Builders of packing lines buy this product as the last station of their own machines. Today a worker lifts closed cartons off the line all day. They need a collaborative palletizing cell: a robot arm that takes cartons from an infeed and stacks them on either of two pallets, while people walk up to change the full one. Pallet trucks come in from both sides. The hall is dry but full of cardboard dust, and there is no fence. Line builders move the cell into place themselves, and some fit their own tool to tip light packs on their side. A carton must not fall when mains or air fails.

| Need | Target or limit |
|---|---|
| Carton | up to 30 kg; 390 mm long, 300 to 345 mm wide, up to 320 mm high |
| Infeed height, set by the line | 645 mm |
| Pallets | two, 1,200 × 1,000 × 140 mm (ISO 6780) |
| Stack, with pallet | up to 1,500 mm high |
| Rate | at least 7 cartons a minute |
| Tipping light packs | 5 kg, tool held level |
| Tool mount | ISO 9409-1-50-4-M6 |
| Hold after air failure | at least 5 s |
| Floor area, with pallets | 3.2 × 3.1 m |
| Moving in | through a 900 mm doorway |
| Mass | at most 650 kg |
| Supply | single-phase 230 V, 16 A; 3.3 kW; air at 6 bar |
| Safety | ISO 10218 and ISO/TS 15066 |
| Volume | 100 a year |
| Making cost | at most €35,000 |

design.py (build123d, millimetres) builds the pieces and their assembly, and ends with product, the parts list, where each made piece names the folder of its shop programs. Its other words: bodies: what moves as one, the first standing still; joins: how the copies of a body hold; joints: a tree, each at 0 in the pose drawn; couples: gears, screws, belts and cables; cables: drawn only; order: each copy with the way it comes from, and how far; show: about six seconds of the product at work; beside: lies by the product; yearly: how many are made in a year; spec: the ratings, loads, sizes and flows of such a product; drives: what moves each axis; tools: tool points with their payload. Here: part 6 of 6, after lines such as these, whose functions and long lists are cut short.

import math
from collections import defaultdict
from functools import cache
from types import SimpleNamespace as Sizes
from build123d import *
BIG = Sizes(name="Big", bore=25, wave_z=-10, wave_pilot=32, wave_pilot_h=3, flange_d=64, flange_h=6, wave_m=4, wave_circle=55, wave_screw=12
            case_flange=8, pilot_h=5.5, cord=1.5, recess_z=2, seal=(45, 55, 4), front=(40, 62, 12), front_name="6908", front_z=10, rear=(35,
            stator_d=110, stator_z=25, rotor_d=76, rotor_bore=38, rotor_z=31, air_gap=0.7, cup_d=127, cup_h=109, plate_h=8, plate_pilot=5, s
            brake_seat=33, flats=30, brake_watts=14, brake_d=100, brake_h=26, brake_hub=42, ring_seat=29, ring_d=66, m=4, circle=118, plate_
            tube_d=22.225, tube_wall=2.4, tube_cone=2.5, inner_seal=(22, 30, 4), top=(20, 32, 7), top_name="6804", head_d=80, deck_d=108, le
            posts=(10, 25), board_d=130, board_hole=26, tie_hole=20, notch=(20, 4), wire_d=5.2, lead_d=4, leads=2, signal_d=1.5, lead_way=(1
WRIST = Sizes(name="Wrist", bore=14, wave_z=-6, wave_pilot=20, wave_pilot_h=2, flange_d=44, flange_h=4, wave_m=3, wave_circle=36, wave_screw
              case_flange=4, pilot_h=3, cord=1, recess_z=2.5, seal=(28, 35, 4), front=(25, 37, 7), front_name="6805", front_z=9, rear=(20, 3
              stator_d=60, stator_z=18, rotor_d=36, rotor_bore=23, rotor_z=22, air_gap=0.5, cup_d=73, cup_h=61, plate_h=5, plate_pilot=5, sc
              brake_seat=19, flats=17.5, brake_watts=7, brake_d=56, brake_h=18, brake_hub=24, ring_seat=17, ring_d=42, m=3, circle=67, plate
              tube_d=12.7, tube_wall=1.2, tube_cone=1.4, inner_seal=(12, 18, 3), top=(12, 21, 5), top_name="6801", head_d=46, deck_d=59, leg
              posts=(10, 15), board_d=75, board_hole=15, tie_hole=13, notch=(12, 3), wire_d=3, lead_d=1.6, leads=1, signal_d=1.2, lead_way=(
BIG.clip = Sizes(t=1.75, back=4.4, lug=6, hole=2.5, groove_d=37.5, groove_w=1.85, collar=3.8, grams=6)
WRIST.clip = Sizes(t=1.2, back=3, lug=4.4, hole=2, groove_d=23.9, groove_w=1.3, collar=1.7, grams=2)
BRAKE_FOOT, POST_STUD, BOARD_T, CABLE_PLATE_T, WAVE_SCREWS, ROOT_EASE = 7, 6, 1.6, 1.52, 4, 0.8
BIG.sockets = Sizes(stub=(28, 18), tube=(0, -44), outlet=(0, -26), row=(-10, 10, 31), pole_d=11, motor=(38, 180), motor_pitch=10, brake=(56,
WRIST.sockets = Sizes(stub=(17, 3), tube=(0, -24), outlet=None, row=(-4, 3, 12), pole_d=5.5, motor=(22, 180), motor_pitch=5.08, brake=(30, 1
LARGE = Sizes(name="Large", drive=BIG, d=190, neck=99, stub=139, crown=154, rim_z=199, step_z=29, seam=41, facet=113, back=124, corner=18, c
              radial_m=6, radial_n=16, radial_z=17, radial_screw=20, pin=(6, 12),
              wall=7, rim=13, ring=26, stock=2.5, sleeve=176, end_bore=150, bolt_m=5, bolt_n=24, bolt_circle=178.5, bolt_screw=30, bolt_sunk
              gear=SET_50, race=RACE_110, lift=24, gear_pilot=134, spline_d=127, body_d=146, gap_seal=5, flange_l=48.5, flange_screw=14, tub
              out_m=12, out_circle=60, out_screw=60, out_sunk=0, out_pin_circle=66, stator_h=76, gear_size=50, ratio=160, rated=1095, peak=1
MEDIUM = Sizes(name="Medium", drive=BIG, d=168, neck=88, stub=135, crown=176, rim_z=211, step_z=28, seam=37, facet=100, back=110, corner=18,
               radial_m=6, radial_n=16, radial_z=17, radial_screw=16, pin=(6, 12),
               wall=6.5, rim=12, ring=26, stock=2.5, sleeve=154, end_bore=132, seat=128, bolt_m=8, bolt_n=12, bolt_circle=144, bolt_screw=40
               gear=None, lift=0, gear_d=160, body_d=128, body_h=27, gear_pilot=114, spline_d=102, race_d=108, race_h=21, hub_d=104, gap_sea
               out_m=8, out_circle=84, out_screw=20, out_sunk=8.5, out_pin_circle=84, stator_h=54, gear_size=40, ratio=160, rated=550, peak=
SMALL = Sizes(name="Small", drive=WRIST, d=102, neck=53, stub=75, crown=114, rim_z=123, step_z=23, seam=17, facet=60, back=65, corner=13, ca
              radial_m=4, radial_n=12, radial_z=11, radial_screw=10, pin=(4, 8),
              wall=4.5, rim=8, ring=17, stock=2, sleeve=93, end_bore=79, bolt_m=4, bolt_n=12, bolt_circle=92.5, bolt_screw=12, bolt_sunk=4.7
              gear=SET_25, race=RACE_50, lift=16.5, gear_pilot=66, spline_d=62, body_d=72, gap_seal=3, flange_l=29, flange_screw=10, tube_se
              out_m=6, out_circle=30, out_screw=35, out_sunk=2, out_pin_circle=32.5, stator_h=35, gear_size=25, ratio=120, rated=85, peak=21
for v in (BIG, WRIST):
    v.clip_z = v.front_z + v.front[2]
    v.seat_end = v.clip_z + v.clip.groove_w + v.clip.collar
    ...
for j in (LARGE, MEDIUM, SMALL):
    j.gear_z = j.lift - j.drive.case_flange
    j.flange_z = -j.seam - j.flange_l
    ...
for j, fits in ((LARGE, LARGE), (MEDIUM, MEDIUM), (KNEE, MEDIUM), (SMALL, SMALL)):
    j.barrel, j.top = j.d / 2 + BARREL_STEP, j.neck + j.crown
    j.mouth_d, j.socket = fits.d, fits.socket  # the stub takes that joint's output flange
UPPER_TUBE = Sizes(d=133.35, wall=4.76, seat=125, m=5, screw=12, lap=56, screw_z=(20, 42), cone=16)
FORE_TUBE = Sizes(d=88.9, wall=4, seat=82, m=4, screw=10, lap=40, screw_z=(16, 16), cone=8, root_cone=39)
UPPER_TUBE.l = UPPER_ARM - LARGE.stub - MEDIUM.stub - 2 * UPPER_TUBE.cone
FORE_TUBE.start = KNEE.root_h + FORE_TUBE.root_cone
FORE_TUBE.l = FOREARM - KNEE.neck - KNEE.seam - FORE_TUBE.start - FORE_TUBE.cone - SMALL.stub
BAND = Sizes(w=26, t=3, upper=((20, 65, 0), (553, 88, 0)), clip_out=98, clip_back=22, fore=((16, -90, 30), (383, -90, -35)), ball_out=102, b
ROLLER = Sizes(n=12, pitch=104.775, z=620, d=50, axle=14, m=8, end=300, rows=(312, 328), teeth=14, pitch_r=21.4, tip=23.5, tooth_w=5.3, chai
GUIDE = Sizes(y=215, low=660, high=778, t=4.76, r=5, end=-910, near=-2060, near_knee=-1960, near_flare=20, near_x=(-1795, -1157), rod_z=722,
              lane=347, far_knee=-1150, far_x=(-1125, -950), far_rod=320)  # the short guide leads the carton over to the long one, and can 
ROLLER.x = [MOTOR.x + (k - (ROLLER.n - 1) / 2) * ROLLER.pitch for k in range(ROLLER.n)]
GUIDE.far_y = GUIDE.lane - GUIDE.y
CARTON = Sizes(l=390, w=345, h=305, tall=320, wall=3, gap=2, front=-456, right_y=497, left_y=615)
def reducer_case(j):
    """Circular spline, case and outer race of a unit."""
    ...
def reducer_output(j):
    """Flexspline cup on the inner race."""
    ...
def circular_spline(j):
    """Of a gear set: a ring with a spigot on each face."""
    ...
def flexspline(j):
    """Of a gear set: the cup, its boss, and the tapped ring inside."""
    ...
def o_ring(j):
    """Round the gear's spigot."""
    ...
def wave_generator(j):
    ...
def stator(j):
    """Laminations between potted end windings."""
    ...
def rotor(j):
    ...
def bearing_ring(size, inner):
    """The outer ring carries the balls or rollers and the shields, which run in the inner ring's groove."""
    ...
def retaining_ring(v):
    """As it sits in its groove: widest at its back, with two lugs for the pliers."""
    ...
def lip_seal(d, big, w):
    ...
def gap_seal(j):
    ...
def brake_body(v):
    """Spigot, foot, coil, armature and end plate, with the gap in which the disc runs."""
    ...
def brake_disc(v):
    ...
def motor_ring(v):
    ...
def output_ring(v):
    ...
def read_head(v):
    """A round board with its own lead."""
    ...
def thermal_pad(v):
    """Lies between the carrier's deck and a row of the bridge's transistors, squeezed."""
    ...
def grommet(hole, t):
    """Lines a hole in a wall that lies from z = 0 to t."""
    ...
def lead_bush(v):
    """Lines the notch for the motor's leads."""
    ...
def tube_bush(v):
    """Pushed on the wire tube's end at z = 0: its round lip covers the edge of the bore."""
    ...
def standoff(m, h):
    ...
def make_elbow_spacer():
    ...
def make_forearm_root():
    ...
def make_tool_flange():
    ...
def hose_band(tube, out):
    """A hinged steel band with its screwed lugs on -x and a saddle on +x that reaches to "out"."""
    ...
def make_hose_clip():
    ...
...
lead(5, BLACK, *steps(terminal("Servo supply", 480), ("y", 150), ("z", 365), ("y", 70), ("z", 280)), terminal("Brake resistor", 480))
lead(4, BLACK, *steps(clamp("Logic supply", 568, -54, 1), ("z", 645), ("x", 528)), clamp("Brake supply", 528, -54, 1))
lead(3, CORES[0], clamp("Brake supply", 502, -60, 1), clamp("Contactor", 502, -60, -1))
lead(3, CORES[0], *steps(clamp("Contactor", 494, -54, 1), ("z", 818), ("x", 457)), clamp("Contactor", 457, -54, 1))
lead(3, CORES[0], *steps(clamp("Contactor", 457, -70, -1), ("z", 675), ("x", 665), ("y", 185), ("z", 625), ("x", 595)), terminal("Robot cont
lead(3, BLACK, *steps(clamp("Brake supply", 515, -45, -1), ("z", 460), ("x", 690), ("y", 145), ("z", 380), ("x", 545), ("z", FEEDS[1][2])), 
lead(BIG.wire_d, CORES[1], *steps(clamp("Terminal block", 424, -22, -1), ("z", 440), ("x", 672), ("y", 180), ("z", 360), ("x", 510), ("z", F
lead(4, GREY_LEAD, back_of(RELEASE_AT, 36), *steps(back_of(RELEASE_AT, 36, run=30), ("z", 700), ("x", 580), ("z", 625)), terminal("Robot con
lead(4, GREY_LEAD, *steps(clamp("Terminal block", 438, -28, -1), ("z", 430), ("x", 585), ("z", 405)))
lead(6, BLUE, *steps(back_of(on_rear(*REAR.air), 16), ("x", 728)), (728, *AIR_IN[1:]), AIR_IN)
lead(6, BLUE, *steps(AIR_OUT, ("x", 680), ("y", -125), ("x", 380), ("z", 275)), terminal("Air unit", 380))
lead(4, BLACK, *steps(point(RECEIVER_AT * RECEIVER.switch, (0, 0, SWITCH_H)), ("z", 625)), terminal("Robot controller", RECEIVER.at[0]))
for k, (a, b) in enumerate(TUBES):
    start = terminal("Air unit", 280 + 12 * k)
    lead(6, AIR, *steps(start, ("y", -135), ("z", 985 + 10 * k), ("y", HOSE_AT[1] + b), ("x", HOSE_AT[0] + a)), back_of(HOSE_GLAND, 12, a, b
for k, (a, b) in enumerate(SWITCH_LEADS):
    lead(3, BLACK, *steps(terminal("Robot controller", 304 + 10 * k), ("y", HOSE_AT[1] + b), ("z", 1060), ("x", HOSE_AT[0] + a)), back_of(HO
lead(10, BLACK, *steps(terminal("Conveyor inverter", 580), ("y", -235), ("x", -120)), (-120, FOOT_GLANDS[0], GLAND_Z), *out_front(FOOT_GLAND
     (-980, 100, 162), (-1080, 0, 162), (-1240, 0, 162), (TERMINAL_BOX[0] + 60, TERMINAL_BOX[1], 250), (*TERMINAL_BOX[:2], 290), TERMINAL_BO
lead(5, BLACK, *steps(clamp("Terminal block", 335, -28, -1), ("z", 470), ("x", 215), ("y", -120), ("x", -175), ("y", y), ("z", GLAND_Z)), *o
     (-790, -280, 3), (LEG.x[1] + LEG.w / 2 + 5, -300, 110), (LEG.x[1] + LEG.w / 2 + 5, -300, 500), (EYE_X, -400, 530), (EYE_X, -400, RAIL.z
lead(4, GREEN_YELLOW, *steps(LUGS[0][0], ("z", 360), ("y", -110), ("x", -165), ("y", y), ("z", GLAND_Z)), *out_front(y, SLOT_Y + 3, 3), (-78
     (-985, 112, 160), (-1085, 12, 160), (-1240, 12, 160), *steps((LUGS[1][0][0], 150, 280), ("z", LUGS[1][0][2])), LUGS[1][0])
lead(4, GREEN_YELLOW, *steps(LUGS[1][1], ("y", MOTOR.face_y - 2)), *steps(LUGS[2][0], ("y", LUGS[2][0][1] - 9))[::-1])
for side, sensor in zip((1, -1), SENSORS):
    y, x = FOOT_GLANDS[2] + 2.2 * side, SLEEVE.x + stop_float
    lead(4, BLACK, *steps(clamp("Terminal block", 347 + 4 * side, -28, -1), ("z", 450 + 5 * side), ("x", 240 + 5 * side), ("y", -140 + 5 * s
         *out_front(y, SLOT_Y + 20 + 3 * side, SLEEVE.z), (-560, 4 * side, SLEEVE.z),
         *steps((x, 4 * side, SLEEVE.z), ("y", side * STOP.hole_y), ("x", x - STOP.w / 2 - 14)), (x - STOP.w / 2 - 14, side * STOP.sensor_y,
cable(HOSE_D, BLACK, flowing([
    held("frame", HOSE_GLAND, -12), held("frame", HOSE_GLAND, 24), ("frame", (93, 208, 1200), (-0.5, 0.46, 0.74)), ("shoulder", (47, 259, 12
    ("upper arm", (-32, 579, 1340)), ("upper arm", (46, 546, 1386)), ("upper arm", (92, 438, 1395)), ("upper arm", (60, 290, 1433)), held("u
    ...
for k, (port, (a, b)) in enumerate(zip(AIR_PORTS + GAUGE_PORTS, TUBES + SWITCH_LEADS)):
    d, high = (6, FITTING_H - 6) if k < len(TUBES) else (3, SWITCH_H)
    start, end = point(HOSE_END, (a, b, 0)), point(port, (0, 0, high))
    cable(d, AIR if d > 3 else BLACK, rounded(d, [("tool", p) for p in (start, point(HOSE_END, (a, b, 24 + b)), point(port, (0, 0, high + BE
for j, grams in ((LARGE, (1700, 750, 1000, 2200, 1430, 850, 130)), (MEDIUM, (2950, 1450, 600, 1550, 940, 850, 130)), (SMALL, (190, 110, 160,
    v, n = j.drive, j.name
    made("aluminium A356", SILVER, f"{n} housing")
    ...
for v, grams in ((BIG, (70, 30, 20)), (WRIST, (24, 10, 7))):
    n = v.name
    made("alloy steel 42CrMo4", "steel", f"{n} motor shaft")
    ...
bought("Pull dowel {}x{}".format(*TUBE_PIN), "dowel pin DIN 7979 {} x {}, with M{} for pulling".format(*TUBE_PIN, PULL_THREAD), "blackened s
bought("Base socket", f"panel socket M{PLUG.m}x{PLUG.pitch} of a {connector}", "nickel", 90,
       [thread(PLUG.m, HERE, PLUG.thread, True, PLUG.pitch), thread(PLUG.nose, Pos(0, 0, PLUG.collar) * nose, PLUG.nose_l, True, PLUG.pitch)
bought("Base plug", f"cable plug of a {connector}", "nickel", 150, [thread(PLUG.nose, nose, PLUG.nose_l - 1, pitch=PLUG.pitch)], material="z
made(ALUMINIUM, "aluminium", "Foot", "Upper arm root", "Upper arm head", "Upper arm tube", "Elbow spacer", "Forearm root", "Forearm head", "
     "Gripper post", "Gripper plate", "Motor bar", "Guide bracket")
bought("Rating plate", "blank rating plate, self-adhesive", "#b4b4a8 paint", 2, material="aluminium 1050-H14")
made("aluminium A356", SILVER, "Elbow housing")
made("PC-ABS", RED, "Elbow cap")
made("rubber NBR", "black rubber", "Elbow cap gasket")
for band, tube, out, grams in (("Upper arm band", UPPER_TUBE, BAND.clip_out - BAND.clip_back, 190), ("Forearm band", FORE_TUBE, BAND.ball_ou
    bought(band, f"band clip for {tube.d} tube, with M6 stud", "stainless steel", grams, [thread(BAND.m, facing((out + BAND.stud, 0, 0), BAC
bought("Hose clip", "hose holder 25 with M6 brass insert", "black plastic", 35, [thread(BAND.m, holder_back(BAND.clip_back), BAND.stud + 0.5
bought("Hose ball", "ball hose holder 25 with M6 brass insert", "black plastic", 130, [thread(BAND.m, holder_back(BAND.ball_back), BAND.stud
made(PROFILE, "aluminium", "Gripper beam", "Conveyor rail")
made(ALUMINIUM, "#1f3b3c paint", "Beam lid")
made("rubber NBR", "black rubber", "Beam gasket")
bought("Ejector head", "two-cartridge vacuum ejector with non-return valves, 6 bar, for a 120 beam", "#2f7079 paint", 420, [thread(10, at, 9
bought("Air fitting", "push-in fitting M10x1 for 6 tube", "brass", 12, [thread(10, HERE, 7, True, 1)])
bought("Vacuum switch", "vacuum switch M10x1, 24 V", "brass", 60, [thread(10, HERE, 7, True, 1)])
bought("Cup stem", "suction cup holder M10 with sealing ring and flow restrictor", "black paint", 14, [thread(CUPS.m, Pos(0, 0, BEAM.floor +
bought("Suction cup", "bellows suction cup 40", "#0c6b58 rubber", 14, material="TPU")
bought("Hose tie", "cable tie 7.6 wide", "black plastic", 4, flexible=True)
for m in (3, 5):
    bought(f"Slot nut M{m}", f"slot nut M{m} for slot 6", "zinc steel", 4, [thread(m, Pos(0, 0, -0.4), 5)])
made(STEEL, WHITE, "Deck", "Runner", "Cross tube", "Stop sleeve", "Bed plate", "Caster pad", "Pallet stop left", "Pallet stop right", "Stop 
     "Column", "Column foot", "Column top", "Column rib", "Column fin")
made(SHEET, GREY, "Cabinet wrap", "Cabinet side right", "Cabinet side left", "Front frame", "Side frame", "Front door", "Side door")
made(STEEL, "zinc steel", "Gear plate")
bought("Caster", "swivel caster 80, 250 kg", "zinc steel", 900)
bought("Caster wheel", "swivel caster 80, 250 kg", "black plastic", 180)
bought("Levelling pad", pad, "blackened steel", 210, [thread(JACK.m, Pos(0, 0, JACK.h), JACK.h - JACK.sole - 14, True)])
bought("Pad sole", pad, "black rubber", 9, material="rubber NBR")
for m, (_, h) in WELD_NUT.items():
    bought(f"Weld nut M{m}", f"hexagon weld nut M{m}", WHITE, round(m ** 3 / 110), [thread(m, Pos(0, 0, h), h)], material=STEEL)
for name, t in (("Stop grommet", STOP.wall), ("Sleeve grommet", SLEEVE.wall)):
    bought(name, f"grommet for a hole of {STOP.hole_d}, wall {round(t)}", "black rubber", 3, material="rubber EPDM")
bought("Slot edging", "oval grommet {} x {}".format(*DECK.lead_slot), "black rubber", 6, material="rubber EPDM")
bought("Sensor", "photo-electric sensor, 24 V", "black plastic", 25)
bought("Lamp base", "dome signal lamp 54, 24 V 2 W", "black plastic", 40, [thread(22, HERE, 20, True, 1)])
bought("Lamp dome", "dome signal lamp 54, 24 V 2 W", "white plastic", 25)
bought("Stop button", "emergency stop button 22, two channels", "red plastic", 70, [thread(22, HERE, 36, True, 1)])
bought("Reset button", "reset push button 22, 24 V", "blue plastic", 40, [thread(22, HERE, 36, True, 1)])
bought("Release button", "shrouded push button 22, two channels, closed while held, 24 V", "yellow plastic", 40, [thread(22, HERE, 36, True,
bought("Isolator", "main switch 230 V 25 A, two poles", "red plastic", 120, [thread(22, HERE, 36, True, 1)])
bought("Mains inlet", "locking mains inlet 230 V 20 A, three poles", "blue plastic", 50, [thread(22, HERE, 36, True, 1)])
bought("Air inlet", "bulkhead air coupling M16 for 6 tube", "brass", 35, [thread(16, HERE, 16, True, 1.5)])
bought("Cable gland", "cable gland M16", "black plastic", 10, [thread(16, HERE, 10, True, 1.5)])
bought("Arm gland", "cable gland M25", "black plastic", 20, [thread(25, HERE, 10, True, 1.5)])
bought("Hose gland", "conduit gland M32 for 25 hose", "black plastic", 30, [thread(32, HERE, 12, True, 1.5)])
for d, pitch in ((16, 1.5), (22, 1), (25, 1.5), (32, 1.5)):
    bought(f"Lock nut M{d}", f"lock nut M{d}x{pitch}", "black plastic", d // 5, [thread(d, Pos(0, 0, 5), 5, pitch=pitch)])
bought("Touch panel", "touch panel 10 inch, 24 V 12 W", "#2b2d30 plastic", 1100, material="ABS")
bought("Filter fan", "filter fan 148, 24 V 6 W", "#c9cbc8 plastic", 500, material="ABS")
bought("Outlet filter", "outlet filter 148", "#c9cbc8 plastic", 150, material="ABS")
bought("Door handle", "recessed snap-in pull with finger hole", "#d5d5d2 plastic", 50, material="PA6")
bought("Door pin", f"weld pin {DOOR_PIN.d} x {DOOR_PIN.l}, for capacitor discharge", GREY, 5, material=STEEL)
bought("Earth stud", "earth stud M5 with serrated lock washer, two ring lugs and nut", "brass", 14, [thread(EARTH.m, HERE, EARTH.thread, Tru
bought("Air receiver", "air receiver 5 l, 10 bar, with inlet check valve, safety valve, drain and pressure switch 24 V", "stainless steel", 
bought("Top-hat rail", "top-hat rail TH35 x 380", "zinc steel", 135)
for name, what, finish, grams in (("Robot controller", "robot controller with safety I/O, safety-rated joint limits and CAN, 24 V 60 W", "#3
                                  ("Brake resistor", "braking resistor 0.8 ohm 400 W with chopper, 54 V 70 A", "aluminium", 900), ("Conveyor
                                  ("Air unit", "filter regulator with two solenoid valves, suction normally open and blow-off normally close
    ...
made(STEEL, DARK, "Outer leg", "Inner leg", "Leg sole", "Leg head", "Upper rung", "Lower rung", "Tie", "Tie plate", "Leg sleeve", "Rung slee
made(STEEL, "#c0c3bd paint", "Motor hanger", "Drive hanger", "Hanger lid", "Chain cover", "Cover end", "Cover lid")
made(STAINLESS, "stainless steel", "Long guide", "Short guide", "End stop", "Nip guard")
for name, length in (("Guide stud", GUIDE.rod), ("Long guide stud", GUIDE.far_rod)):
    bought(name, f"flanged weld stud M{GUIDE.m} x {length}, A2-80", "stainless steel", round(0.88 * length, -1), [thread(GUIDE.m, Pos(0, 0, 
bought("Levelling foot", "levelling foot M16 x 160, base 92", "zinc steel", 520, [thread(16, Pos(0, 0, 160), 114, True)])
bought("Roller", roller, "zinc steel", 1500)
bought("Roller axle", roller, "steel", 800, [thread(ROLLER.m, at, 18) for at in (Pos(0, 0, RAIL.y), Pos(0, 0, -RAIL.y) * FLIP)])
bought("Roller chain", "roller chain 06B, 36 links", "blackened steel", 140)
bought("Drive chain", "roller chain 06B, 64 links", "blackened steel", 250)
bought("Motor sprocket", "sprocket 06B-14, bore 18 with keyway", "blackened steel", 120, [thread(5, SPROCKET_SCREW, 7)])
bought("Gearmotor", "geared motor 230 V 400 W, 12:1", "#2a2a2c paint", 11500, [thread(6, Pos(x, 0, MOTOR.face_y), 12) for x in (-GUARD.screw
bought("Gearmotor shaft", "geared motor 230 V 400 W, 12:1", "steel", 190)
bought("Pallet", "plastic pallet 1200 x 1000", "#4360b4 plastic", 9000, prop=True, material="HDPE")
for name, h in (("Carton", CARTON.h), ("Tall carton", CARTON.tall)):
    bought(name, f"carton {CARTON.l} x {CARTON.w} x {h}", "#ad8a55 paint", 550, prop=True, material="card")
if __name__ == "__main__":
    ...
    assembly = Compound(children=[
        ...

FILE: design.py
        *copies("Bearing 6908 outer", bearing_ring(BIG.front, False)),  # Bearing 6908 outer
        *copies("Bearing 6908 inner", bearing_ring(BIG.front, True)),  # Bearing 6908 inner
        *copies("Big retaining ring", retaining_ring(BIG)),  # Big retaining ring
        *copies("Large stator", stator(LARGE)),  # Large stator
        *copies("Large reducer", circular_spline(LARGE)),  # Large reducer
        *copies("Large flexspline", flexspline(LARGE)),  # Large flexspline
        *copies("Large wave generator", wave_generator(LARGE)),  # Large wave generator
        *copies("Large O-ring", o_ring(LARGE)),  # Large O-ring
        *copies("Large bell", make_large_bell()),  # Large bell
        *copies("Large bearing band", make_large_bearing_band()),  # Large bearing band
        *copies("Bearing CRBH11020 outer", bearing_ring(LARGE.race.size, False)),  # Bearing CRBH11020 outer
        *copies("Bearing CRBH11020 inner", bearing_ring(LARGE.race.size, True)),  # Bearing CRBH11020 inner
        *copies("Large bearing clamp", make_large_bearing_clamp()),  # Large bearing clamp
        *copies("Big motor shaft", make_big_motor_shaft()),  # Big motor shaft
        *copies("Large rotor", rotor(LARGE)),  # Large rotor
        *copies("Big bearing plate", make_big_bearing_plate()),  # Big bearing plate
        *copies("Bearing 6907 outer", bearing_ring(BIG.rear, False)),  # Bearing 6907 outer
        *copies("Bearing 6907 inner", bearing_ring(BIG.rear, True)),  # Bearing 6907 inner
        *copies("Large brake", brake_body(LARGE.drive)),  # Large brake
        *copies("Large brake disc", brake_disc(LARGE.drive)),  # Large brake disc
        *copies("Big motor encoder ring", motor_ring(BIG)),  # Big motor encoder ring
        *copies("Large output flange", make_large_output_flange()),  # Large output flange
        *copies("Large gap seal", gap_seal(LARGE)),  # Large gap seal
        *copies("Large wire tube", make_large_wire_tube()),  # Large wire tube
        *copies("Large housing", make_large_housing()),  # Large housing
        *copies("Big output encoder ring", output_ring(BIG)),  # Big output encoder ring
        *copies("Big board carrier", make_big_board_carrier()),  # Big board carrier
        *copies("Big thermal pad", thermal_pad(BIG)),  # Big thermal pad
        *copies("Big read head", read_head(BIG)),  # Big read head
        *copies("Big drive board", make_big_drive_board()),  # Big drive board
        *copies("Big cable plate", make_big_cable_plate()),  # Big cable plate
        *copies("Big grommet", grommet(BIG.tie_hole, CABLE_PLATE_T)),  # Big grommet
        *copies("Big tube bush", tube_bush(BIG)),  # Big tube bush
        *copies("Upper arm tube", make_upper_arm_tube()),  # Upper arm tube
        *copies("Upper arm root", make_upper_arm_root()),  # Upper arm root
        *copies("Upper arm band", hose_band(UPPER_TUBE, BAND.clip_out - BAND.clip_back)),  # Upper arm band
        *copies("Hose clip", make_hose_clip()),  # Hose clip
        *copies("Upper arm head", make_upper_arm_head()),  # Upper arm head
        *copies("Medium drive case", make_medium_drive_case()),  # Medium drive case
        *copies("Medium stator", stator(MEDIUM)),  # Medium stator
        *copies("Medium reducer", reducer_case(MEDIUM)),  # Medium reducer
        *copies("Medium flexspline", reducer_output(MEDIUM)),  # Medium flexspline
        *copies("Medium wave generator", wave_generator(MEDIUM)),  # Medium wave generator
        *copies("Medium O-ring", o_ring(MEDIUM)),  # Medium O-ring
        *copies("Medium rotor", rotor(MEDIUM)),  # Medium rotor
        *copies("Medium brake", brake_body(MEDIUM.drive)),  # Medium brake
        *copies("Medium brake disc", brake_disc(MEDIUM.drive)),  # Medium brake disc
        *copies("Medium output flange", make_medium_output_flange()),  # Medium output flange
        *copies("Medium gap seal", gap_seal(MEDIUM)),  # Medium gap seal
        *copies("Medium wire tube", make_medium_wire_tube()),  # Medium wire tube
        *copies("Medium housing", make_medium_housing()),  # Medium housing
        *copies("Elbow spacer", make_elbow_spacer()),  # Elbow spacer
        *copies("Elbow housing", make_elbow_housing()),  # Elbow housing
        *copies("Forearm tube", make_forearm_tube()),  # Forearm tube
        *copies("Forearm root", make_forearm_root()),  # Forearm root
        *copies("Forearm band", hose_band(FORE_TUBE, BAND.ball_out - BAND.ball_back)),  # Forearm band
        *copies("Hose ball", make_hose_ball()),  # Hose ball
        *copies("Forearm head", make_forearm_head()),  # Forearm head
        *copies("Small drive case", make_small_drive_case()),  # Small drive case
        *copies("Wrist shaft seal", lip_seal(*WRIST.seal)),  # Wrist shaft seal
        *copies("Wrist inner seal", lip_seal(*WRIST.inner_seal)),  # Wrist inner seal
        *copies("Wrist lead bush", lead_bush(WRIST)),  # Wrist lead bush
        *copies("Bearing 6805 outer", bearing_ring(WRIST.front, False)),  # Bearing 6805 outer
        *copies("Bearing 6805 inner", bearing_ring(WRIST.front, True)),  # Bearing 6805 inner
        *copies("Wrist retaining ring", retaining_ring(WRIST)),  # Wrist retaining ring
        *copies("Small stator", stator(SMALL)),  # Small stator
        *copies("Small reducer", circular_spline(SMALL)),  # Small reducer
        *copies("Small flexspline", flexspline(SMALL)),  # Small flexspline
        *copies("Small wave generator", wave_generator(SMALL)),  # Small wave generator
        *copies("Small O-ring", o_ring(SMALL)),  # Small O-ring
        *copies("Small bell", make_small_bell()),  # Small bell
        *copies("Small bearing band", make_small_bearing_band()),  # Small bearing band
        *copies("Bearing CRBH5013 outer", bearing_ring(SMALL.race.size, False)),  # Bearing CRBH5013 outer
        *copies("Bearing CRBH5013 inner", bearing_ring(SMALL.race.size, True)),  # Bearing CRBH5013 inner
        *copies("Small bearing clamp", make_small_bearing_clamp()),  # Small bearing clamp
        *copies("Wrist motor shaft", make_wrist_motor_shaft()),  # Wrist motor shaft
        *copies("Small rotor", rotor(SMALL)),  # Small rotor
        *copies("Wrist bearing plate", make_wrist_bearing_plate()),  # Wrist bearing plate
        *copies("Bearing 6804 outer", bearing_ring(WRIST.rear, False)),  # Bearing 6804 outer
        *copies("Bearing 6804 inner", bearing_ring(WRIST.rear, True)),  # Bearing 6804 inner
        *copies("Small brake", brake_body(SMALL.drive)),  # Small brake
        *copies("Small brake disc", brake_disc(SMALL.drive)),  # Small brake disc
        *copies("Wrist motor encoder ring", motor_ring(WRIST)),  # Wrist motor encoder ring
        *copies("Small output flange", make_small_output_flange()),  # Small output flange
        *copies("Small gap seal", gap_seal(SMALL)),  # Small gap seal
        *copies("Small wire tube", make_small_wire_tube()),  # Small wire tube
        *copies("Small housing", make_small_housing()),  # Small housing
        *copies("Wrist output encoder ring", output_ring(WRIST)),  # Wrist output encoder ring
        *copies("Wrist board carrier", make_wrist_board_carrier()),  # Wrist board carrier
        *copies("Wrist thermal pad", thermal_pad(WRIST)),  # Wrist thermal pad
        *copies("Bearing 6801 outer", bearing_ring(WRIST.top, False)),  # Bearing 6801 outer
        *copies("Bearing 6801 inner", bearing_ring(WRIST.top, True)),  # Bearing 6801 inner
        *copies("Wrist read head", read_head(WRIST)),  # Wrist read head
        *copies("Wrist drive board", make_wrist_drive_board()),  # Wrist drive board
        *copies("Wrist cable plate", make_wrist_cable_plate()),  # Wrist cable plate
        *copies("Wrist grommet", grommet(WRIST.tie_hole, CABLE_PLATE_T)),  # Wrist grommet
        *copies("Wrist tube bush", tube_bush(WRIST)),  # Wrist tube bush
        *copies("Tool flange", make_tool_flange()),  # Tool flange
        *copies("Large cap", make_large_cap()),  # Large cap
        *copies("Large cap gasket", make_large_cap_gasket()),  # Large cap gasket
        *copies("Medium cap", make_medium_cap()),  # Medium cap
        *copies("Medium cap gasket", make_medium_cap_gasket()),  # Medium cap gasket
        *copies("Small cap", make_small_cap()),  # Small cap
        *copies("Small cap gasket", make_small_cap_gasket()),  # Small cap gasket
        *copies("Elbow cap", make_elbow_cap()),  # Elbow cap
        *copies("Elbow cap gasket", make_elbow_cap_gasket()),  # Elbow cap gasket
        *copies("Gripper post", make_gripper_post()),  # Gripper post
        *copies("Hose tie", make_hose_tie()),  # Hose tie
        *copies("Gripper plate", make_gripper_plate()),  # Gripper plate
        *copies("Gripper beam", make_gripper_beam()),  # Gripper beam
        *copies("Beam gasket", make_beam_gasket()),  # Beam gasket
        *copies("Beam lid", make_beam_lid()),  # Beam lid
        *copies("Ejector head", make_ejector_head()),  # Ejector head
        *copies("Air fitting", make_air_fitting()),  # Air fitting
        *copies("Vacuum switch", make_vacuum_switch()),  # Vacuum switch
        *copies("Cup stem", make_cup_stem()),  # Cup stem
        *copies("Suction cup", make_suction_cup()),  # Suction cup
        *copies("Lower rung", make_lower_rung()),  # Lower rung
        *copies("Rung sleeve", make_rung_sleeve()),  # Rung sleeve
        *copies("Outer leg", make_outer_leg()),  # Outer leg
        *copies("Upper rung", make_upper_rung()),  # Upper rung
        *copies("Leg sole", make_leg_sole()),  # Leg sole
        *copies("Levelling foot", make_levelling_foot()),  # Levelling foot
        *copies("Inner leg", make_inner_leg()),  # Inner leg
        *copies("Leg head", make_leg_head()),  # Leg head
        *copies("Leg sleeve", make_leg_sleeve()),  # Leg sleeve
        *copies("Tie", make_tie()),  # Tie
        *copies("Tie plate", make_tie_plate()),  # Tie plate
        *copies("Dock link", make_dock_link()),  # Dock link
        *copies("Conveyor rail", make_conveyor_rail()),  # Conveyor rail
        *copies("Roller axle", make_roller_axle()),  # Roller axle
        *copies("Roller", make_roller()),  # Roller
        *copies("Roller chain", chain([(0, 0), (ROLLER.pitch, 0)])),  # Roller chain
        *copies("Chain cover", make_chain_cover()),  # Chain cover
        *copies("Cover end", make_cover_end()),  # Cover end
        *copies("Motor seat", make_motor_seat()),  # Motor seat
        *copies("Motor bar", make_motor_bar()),  # Motor bar
        *copies("Gearmotor", make_gearmotor()),  # Gearmotor
        *copies("Gearmotor shaft", make_gearmotor_shaft()),  # Gearmotor shaft
        *copies("Chain guard", make_chain_guard()),  # Chain guard
        *copies("Motor sprocket", make_motor_sprocket()),  # Motor sprocket
        *copies("Motor hanger", make_motor_hanger()),  # Motor hanger
        *copies("Drive hanger", make_drive_hanger()),  # Drive hanger
        *copies("Drive chain", chain(DRIVE_CHAIN)),  # Drive chain
        *copies("Cover lid", make_cover_lid()),  # Cover lid
        *copies("Hanger lid", make_hanger_lid()),  # Hanger lid
        *copies("Short guide", make_short_guide()),  # Short guide
        *copies("Guide stud", guide_stud(GUIDE.rod)),  # Guide stud
        *copies("Long guide stud", guide_stud(GUIDE.far_rod)),  # Long guide stud
        *copies("Guide bracket", make_guide_bracket()),  # Guide bracket
        *copies("Long guide", make_long_guide()),  # Long guide
        *copies("End stop", make_end_stop()),  # End stop
        *copies("Nip guard", make_nip_guard()),  # Nip guard
        *copies("Pallet", make_pallet()),  # Pallet
        *copies("Carton", carton(CARTON.h)),  # Carton
        *copies("Tall carton", carton(CARTON.tall)),  # Tall carton
        *copies("Bolt M8x16", hex_bolt(8, 16)),  # Bolt M8x16
        *copies("Bolt M8x20", hex_bolt(8, 20)),  # Bolt M8x20
        *copies("Bolt M8x55", hex_bolt(8, 55)),  # Bolt M8x55
        *copies("Bolt M8x60", hex_bolt(8, 60)),  # Bolt M8x60
        *copies("Bolt M8x80", hex_bolt(8, 80)),  # Bolt M8x80
        *copies("Bolt M12x40", hex_bolt(12, 40)),  # Bolt M12x40
        *copies("Button screw M3x10", button_screw(3, 10)),  # Button screw M3x10
        *copies("Button screw M4x6", button_screw(4, 6)),  # Button screw M4x6
        *copies("Button screw M4x8", button_screw(4, 8)),  # Button screw M4x8
        *copies("Button screw M5x8", button_screw(5, 8)),  # Button screw M5x8
        *copies("Button screw M5x10", button_screw(5, 10)),  # Button screw M5x10
        *copies("Button screw M5x18", button_screw(5, 18)),  # Button screw M5x18

        *copies("Button screw M6x10", button_screw(6, 10)),  # Button screw M6x10
        *copies("Button screw M6x16", button_screw(6, 16)),  # Button screw M6x16
        *copies("Button screw M8x16", button_screw(8, 16)),  # Button screw M8x16
        *copies("Cap screw M3x6", cap_screw(3, 6)),  # Cap screw M3x6
        *copies("Cap screw M3x8", cap_screw(3, 8)),  # Cap screw M3x8
        *copies("Cap screw M3x10", cap_screw(3, 10)),  # Cap screw M3x10
        *copies("Cap screw M3x16", cap_screw(3, 16)),  # Cap screw M3x16
        *copies("Cap screw M3x20", cap_screw(3, 20)),  # Cap screw M3x20
        *copies("Cap screw M3x30", cap_screw(3, 30)),  # Cap screw M3x30
        *copies("Cap screw M3x35", cap_screw(3, 35)),  # Cap screw M3x35
        *copies("Cap screw M4x8", cap_screw(4, 8)),  # Cap screw M4x8
        *copies("Cap screw M4x12", cap_screw(4, 12)),  # Cap screw M4x12
        *copies("Cap screw M4x25", cap_screw(4, 25)),  # Cap screw M4x25
        *copies("Cap screw M4x45", cap_screw(4, 45)),  # Cap screw M4x45
        *copies("Cap screw M5x10", cap_screw(5, 10)),  # Cap screw M5x10
        *copies("Cap screw M5x12", cap_screw(5, 12)),  # Cap screw M5x12
        *copies("Cap screw M5x16", cap_screw(5, 16)),  # Cap screw M5x16
        *copies("Cap screw M5x30", cap_screw(5, 30)),  # Cap screw M5x30
        *copies("Cap screw M5x35", cap_screw(5, 35)),  # Cap screw M5x35
        *copies("Cap screw M5x50", cap_screw(5, 50)),  # Cap screw M5x50
        *copies("Cap screw M6x10", cap_screw(6, 10)),  # Cap screw M6x10
        *copies("Cap screw M6x12", cap_screw(6, 12)),  # Cap screw M6x12
        *copies("Cap screw M6x20", cap_screw(6, 20)),  # Cap screw M6x20
        *copies("Cap screw M6x35", cap_screw(6, 35)),  # Cap screw M6x35
        *copies("Cap screw M8x20", cap_screw(8, 20)),  # Cap screw M8x20
        *copies("Cap screw M8x25", cap_screw(8, 25)),  # Cap screw M8x25
        *copies("Cap screw M8x40", cap_screw(8, 40)),  # Cap screw M8x40
        *copies("Cap screw M8x50", cap_screw(8, 50)),  # Cap screw M8x50
        *copies("Cap screw M12x40", cap_screw(12, 40)),  # Cap screw M12x40
        *copies("Cap screw M12x60", cap_screw(12, 60)),  # Cap screw M12x60
        *copies("Dowel 3x8", dowel(3, 8)),  # Dowel 3x8
        *copies("Dowel 3x18", dowel(3, 18)),  # Dowel 3x18
        *copies("Dowel 4x8", dowel(4, 8)),  # Dowel 4x8
        *copies("Dowel 4x12", dowel(4, 12)),  # Dowel 4x12
        *copies("Dowel 6x12", dowel(6, 12)),  # Dowel 6x12
        *copies("Dowel 6x16", dowel(6, 16)),  # Dowel 6x16
        *copies("Dowel 6x24", dowel(6, 24)),  # Dowel 6x24
        *copies("Dowel 6x40", dowel(6, 40)),  # Dowel 6x40
        *copies("Dowel 8x24", dowel(8, 24)),  # Dowel 8x24
        *copies("Lock nut M16", lock_nut(16)),  # Lock nut M16
        *copies("Lock nut M22", lock_nut(22)),  # Lock nut M22
        *copies("Lock nut M25", lock_nut(25)),  # Lock nut M25
        *copies("Lock nut M32", lock_nut(32)),  # Lock nut M32
        *copies("Nut M5", nut(5)),  # Nut M5
        *copies("Nut M8", nut(8)),  # Nut M8
        *copies("Nut M12", nut(12)),  # Nut M12
        *copies("Nut M16", nut(16)),  # Nut M16
        *copies("Pull dowel 4x10", pull_dowel(4, 10)),  # Pull dowel 4x10
        *copies("Set screw M3x4", set_screw(3, 4)),  # Set screw M3x4
        *copies("Set screw M5x6", set_screw(5, 6)),  # Set screw M5x6
        *copies("Set screw M10x20", set_screw(10, 20)),  # Set screw M10x20
        *copies("Slot nut M3", slot_nut(3)),  # Slot nut M3
        *copies("Slot nut M5", slot_nut(5)),  # Slot nut M5
        *copies("Standoff M3x10", standoff(3, 10)),  # Standoff M3x10
        *copies("Standoff M3x15", standoff(3, 15)),  # Standoff M3x15
        *copies("Standoff M4x10", standoff(4, 10)),  # Standoff M4x10
        *copies("Standoff M4x25", standoff(4, 25)),  # Standoff M4x25
        *copies("Sunk screw M4x10", sunk_screw(4, 10)),  # Sunk screw M4x10
        *copies("Sunk screw M5x12", sunk_screw(5, 12)),  # Sunk screw M5x12
        *copies("Sunk screw M6x14", sunk_screw(6, 14)),  # Sunk screw M6x14
        *copies("Sunk screw M6x16", sunk_screw(6, 16)),  # Sunk screw M6x16
        *copies("Sunk screw M6x20", sunk_screw(6, 20)),  # Sunk screw M6x20
        *copies("Weld nut M10", weld_nut(10)),  # Weld nut M10
        *copies("Weld nut M16", weld_nut(16)),  # Weld nut M16
    ])


def pose(*angles, **more):
    return {**dict(zip(AXES, angles)), **more}


product = {
    "name": "Collaborative palletizing cell, 30 kg",
    "yearly": 100,
    "pieces": PIECES,
    "bodies": dict(BODIES),
    "joins": JOINS,
    "joints": JOINTS,
    "couples": COUPLES,
    "drives": DRIVES,
    "tools": [{"on": "Gripper plate-1", "at": CUP_LIPS, "payload_kg": 30}],
    # Rails: 230 V 16 A from the mains inlet through isolator and breaker; 48 V 62 A for the bridges from the servo supply through a 63 A fuse; safe 48 V 2.5 A
    #   from the brake supply; 24 V 10 A from the logic supply to the fuse block, whose branches go on through the terminal block: 4 A for the controller with panel,
    #   lamps and valves, 2 A for safety relay and contactor coils, and 1 A each for the fan and the three sensors. The earth wire runs from the inlet to a stud
    #   in the cabinet's back, and on to studs on the gear plate, under the conveyor's motor and under the chain guard. The 0 V of all three supplies is earthed at one
    #   place, the terminal block's earth terminal, which a black lead of 10 mm2 joins to the servo supply.
    # Stop button and reset button (grey leads) go to the safety relay, whose blue leads hold both contactors, and whose reset loop runs through their mirror contacts.
    #   The contactors lie in series before the servo supply and the conveyor inverter, and again in the safe 48 V, which alone feeds each joint's gate drivers and
    #   brake coil; nothing bridges them. At a stop the controller has 0.5 s to slow the arm; then the contactors open, the bridges lose their gate drive and the
    #   brakes drop, whatever the firmware does or the motors feed back.
    # The release button has two channels, which the controller's safety inputs compare. While it is held, the motors carry the arm and it can be pushed aside by hand;
    #   it opens no brake on a dead motor. Without power the arm is propped, and a brake is opened by its release screws.
    # J1 to J6: red and black 48 V wires and the blue lead (CAN pair and safe 48 V) run in one sheath to the base plug, and as finished leads from the base socket to
    #   J1 and from board to board. Each pole has a round plug that passes the wire tube: 80 A on 10 mm2 as far as J3, which bears all that the supply gives (the
    #   controller shares 2 kW among the joints), and 25 A on 2.5 mm2 in the wrist, which J3's board feeds through a 15 A fuse.
    #   Each joint's drive board feeds its motor (orange; 50 A and 70 A peak at J1 and J2 and 31 and 48 at J3, on two leads of 6 mm2 and two 50 A contacts a phase;
    #   6.5 and 16 in the wrist, on 16 A contacts) and its brake (red and black, safe 48 V), and reads both encoders (grey ribbon, 5 V).
    # Air at 6 bar comes from the air inlet through the receiver's check valve to the air unit, whose valves hang on two outputs of the controller and a common (grey lead).
    #   The suction valve is normally open, so the grip outlasts a stop, and a loss of mains for as long as there is air. If the air fails, the receiver's pressure switch tells the controller, and
    #   the receiver feeds the ejectors for the 7 s in which the carton is set down; after that the ejectors' non-return valves keep the beams from venting.
    # Conveyor motor: inverter, black cable through the first front gland. Carton sensor and two pallet sensors: fused 24 V and inputs at the terminal block,
    #   through the other two glands. Two vacuum switches: controller inputs, in the hose with the four air tubes from the air unit's valves.
    # Lamps and touch panel: controller outputs and port. Filter fan: fused 24 V. Braking resistor: 48 V, on the arm's side of the fuse.
    "cables": CABLES,
    "order": ORDER,
    "beside": PROPS,  # the pallets stand on the floor against their stops, and the cartons on them
    "show": [{"move": pose(2, -4.5, 1, -3.5, 0, -11.5, conveyor=360), "seconds": 0.7},  # the conveyor feeds, the gripper squares up
             {"move": pose(2, -24.7, -4.4, -29.1, 0, -11.5), "seconds": 0.7},  # pick
             {"move": pose(2, -4.5, 1, -3.5, 0, -11.5), "seconds": 0.7},
             {"move": pose(94, -20, 10.5, -6, 15, -14, conveyor=1080), "seconds": 1.5},  # swing to the right pallet
             {"move": pose(92.4, -40.6, 4.9, -35.7, 0, -12), "seconds": 0.8},  # place on the second layer
             {"move": pose(92.4, -19, 4, -15, 0, -12), "seconds": 0.6},
             {"move": pose(0, 0, 0, 0, 0, 0), "seconds": 1.5}],

    "spec": {"grams": 570000, "volts": 230, "watts": 3300, "mates": [["Tool flange-1", "PCD 50"]]},
}
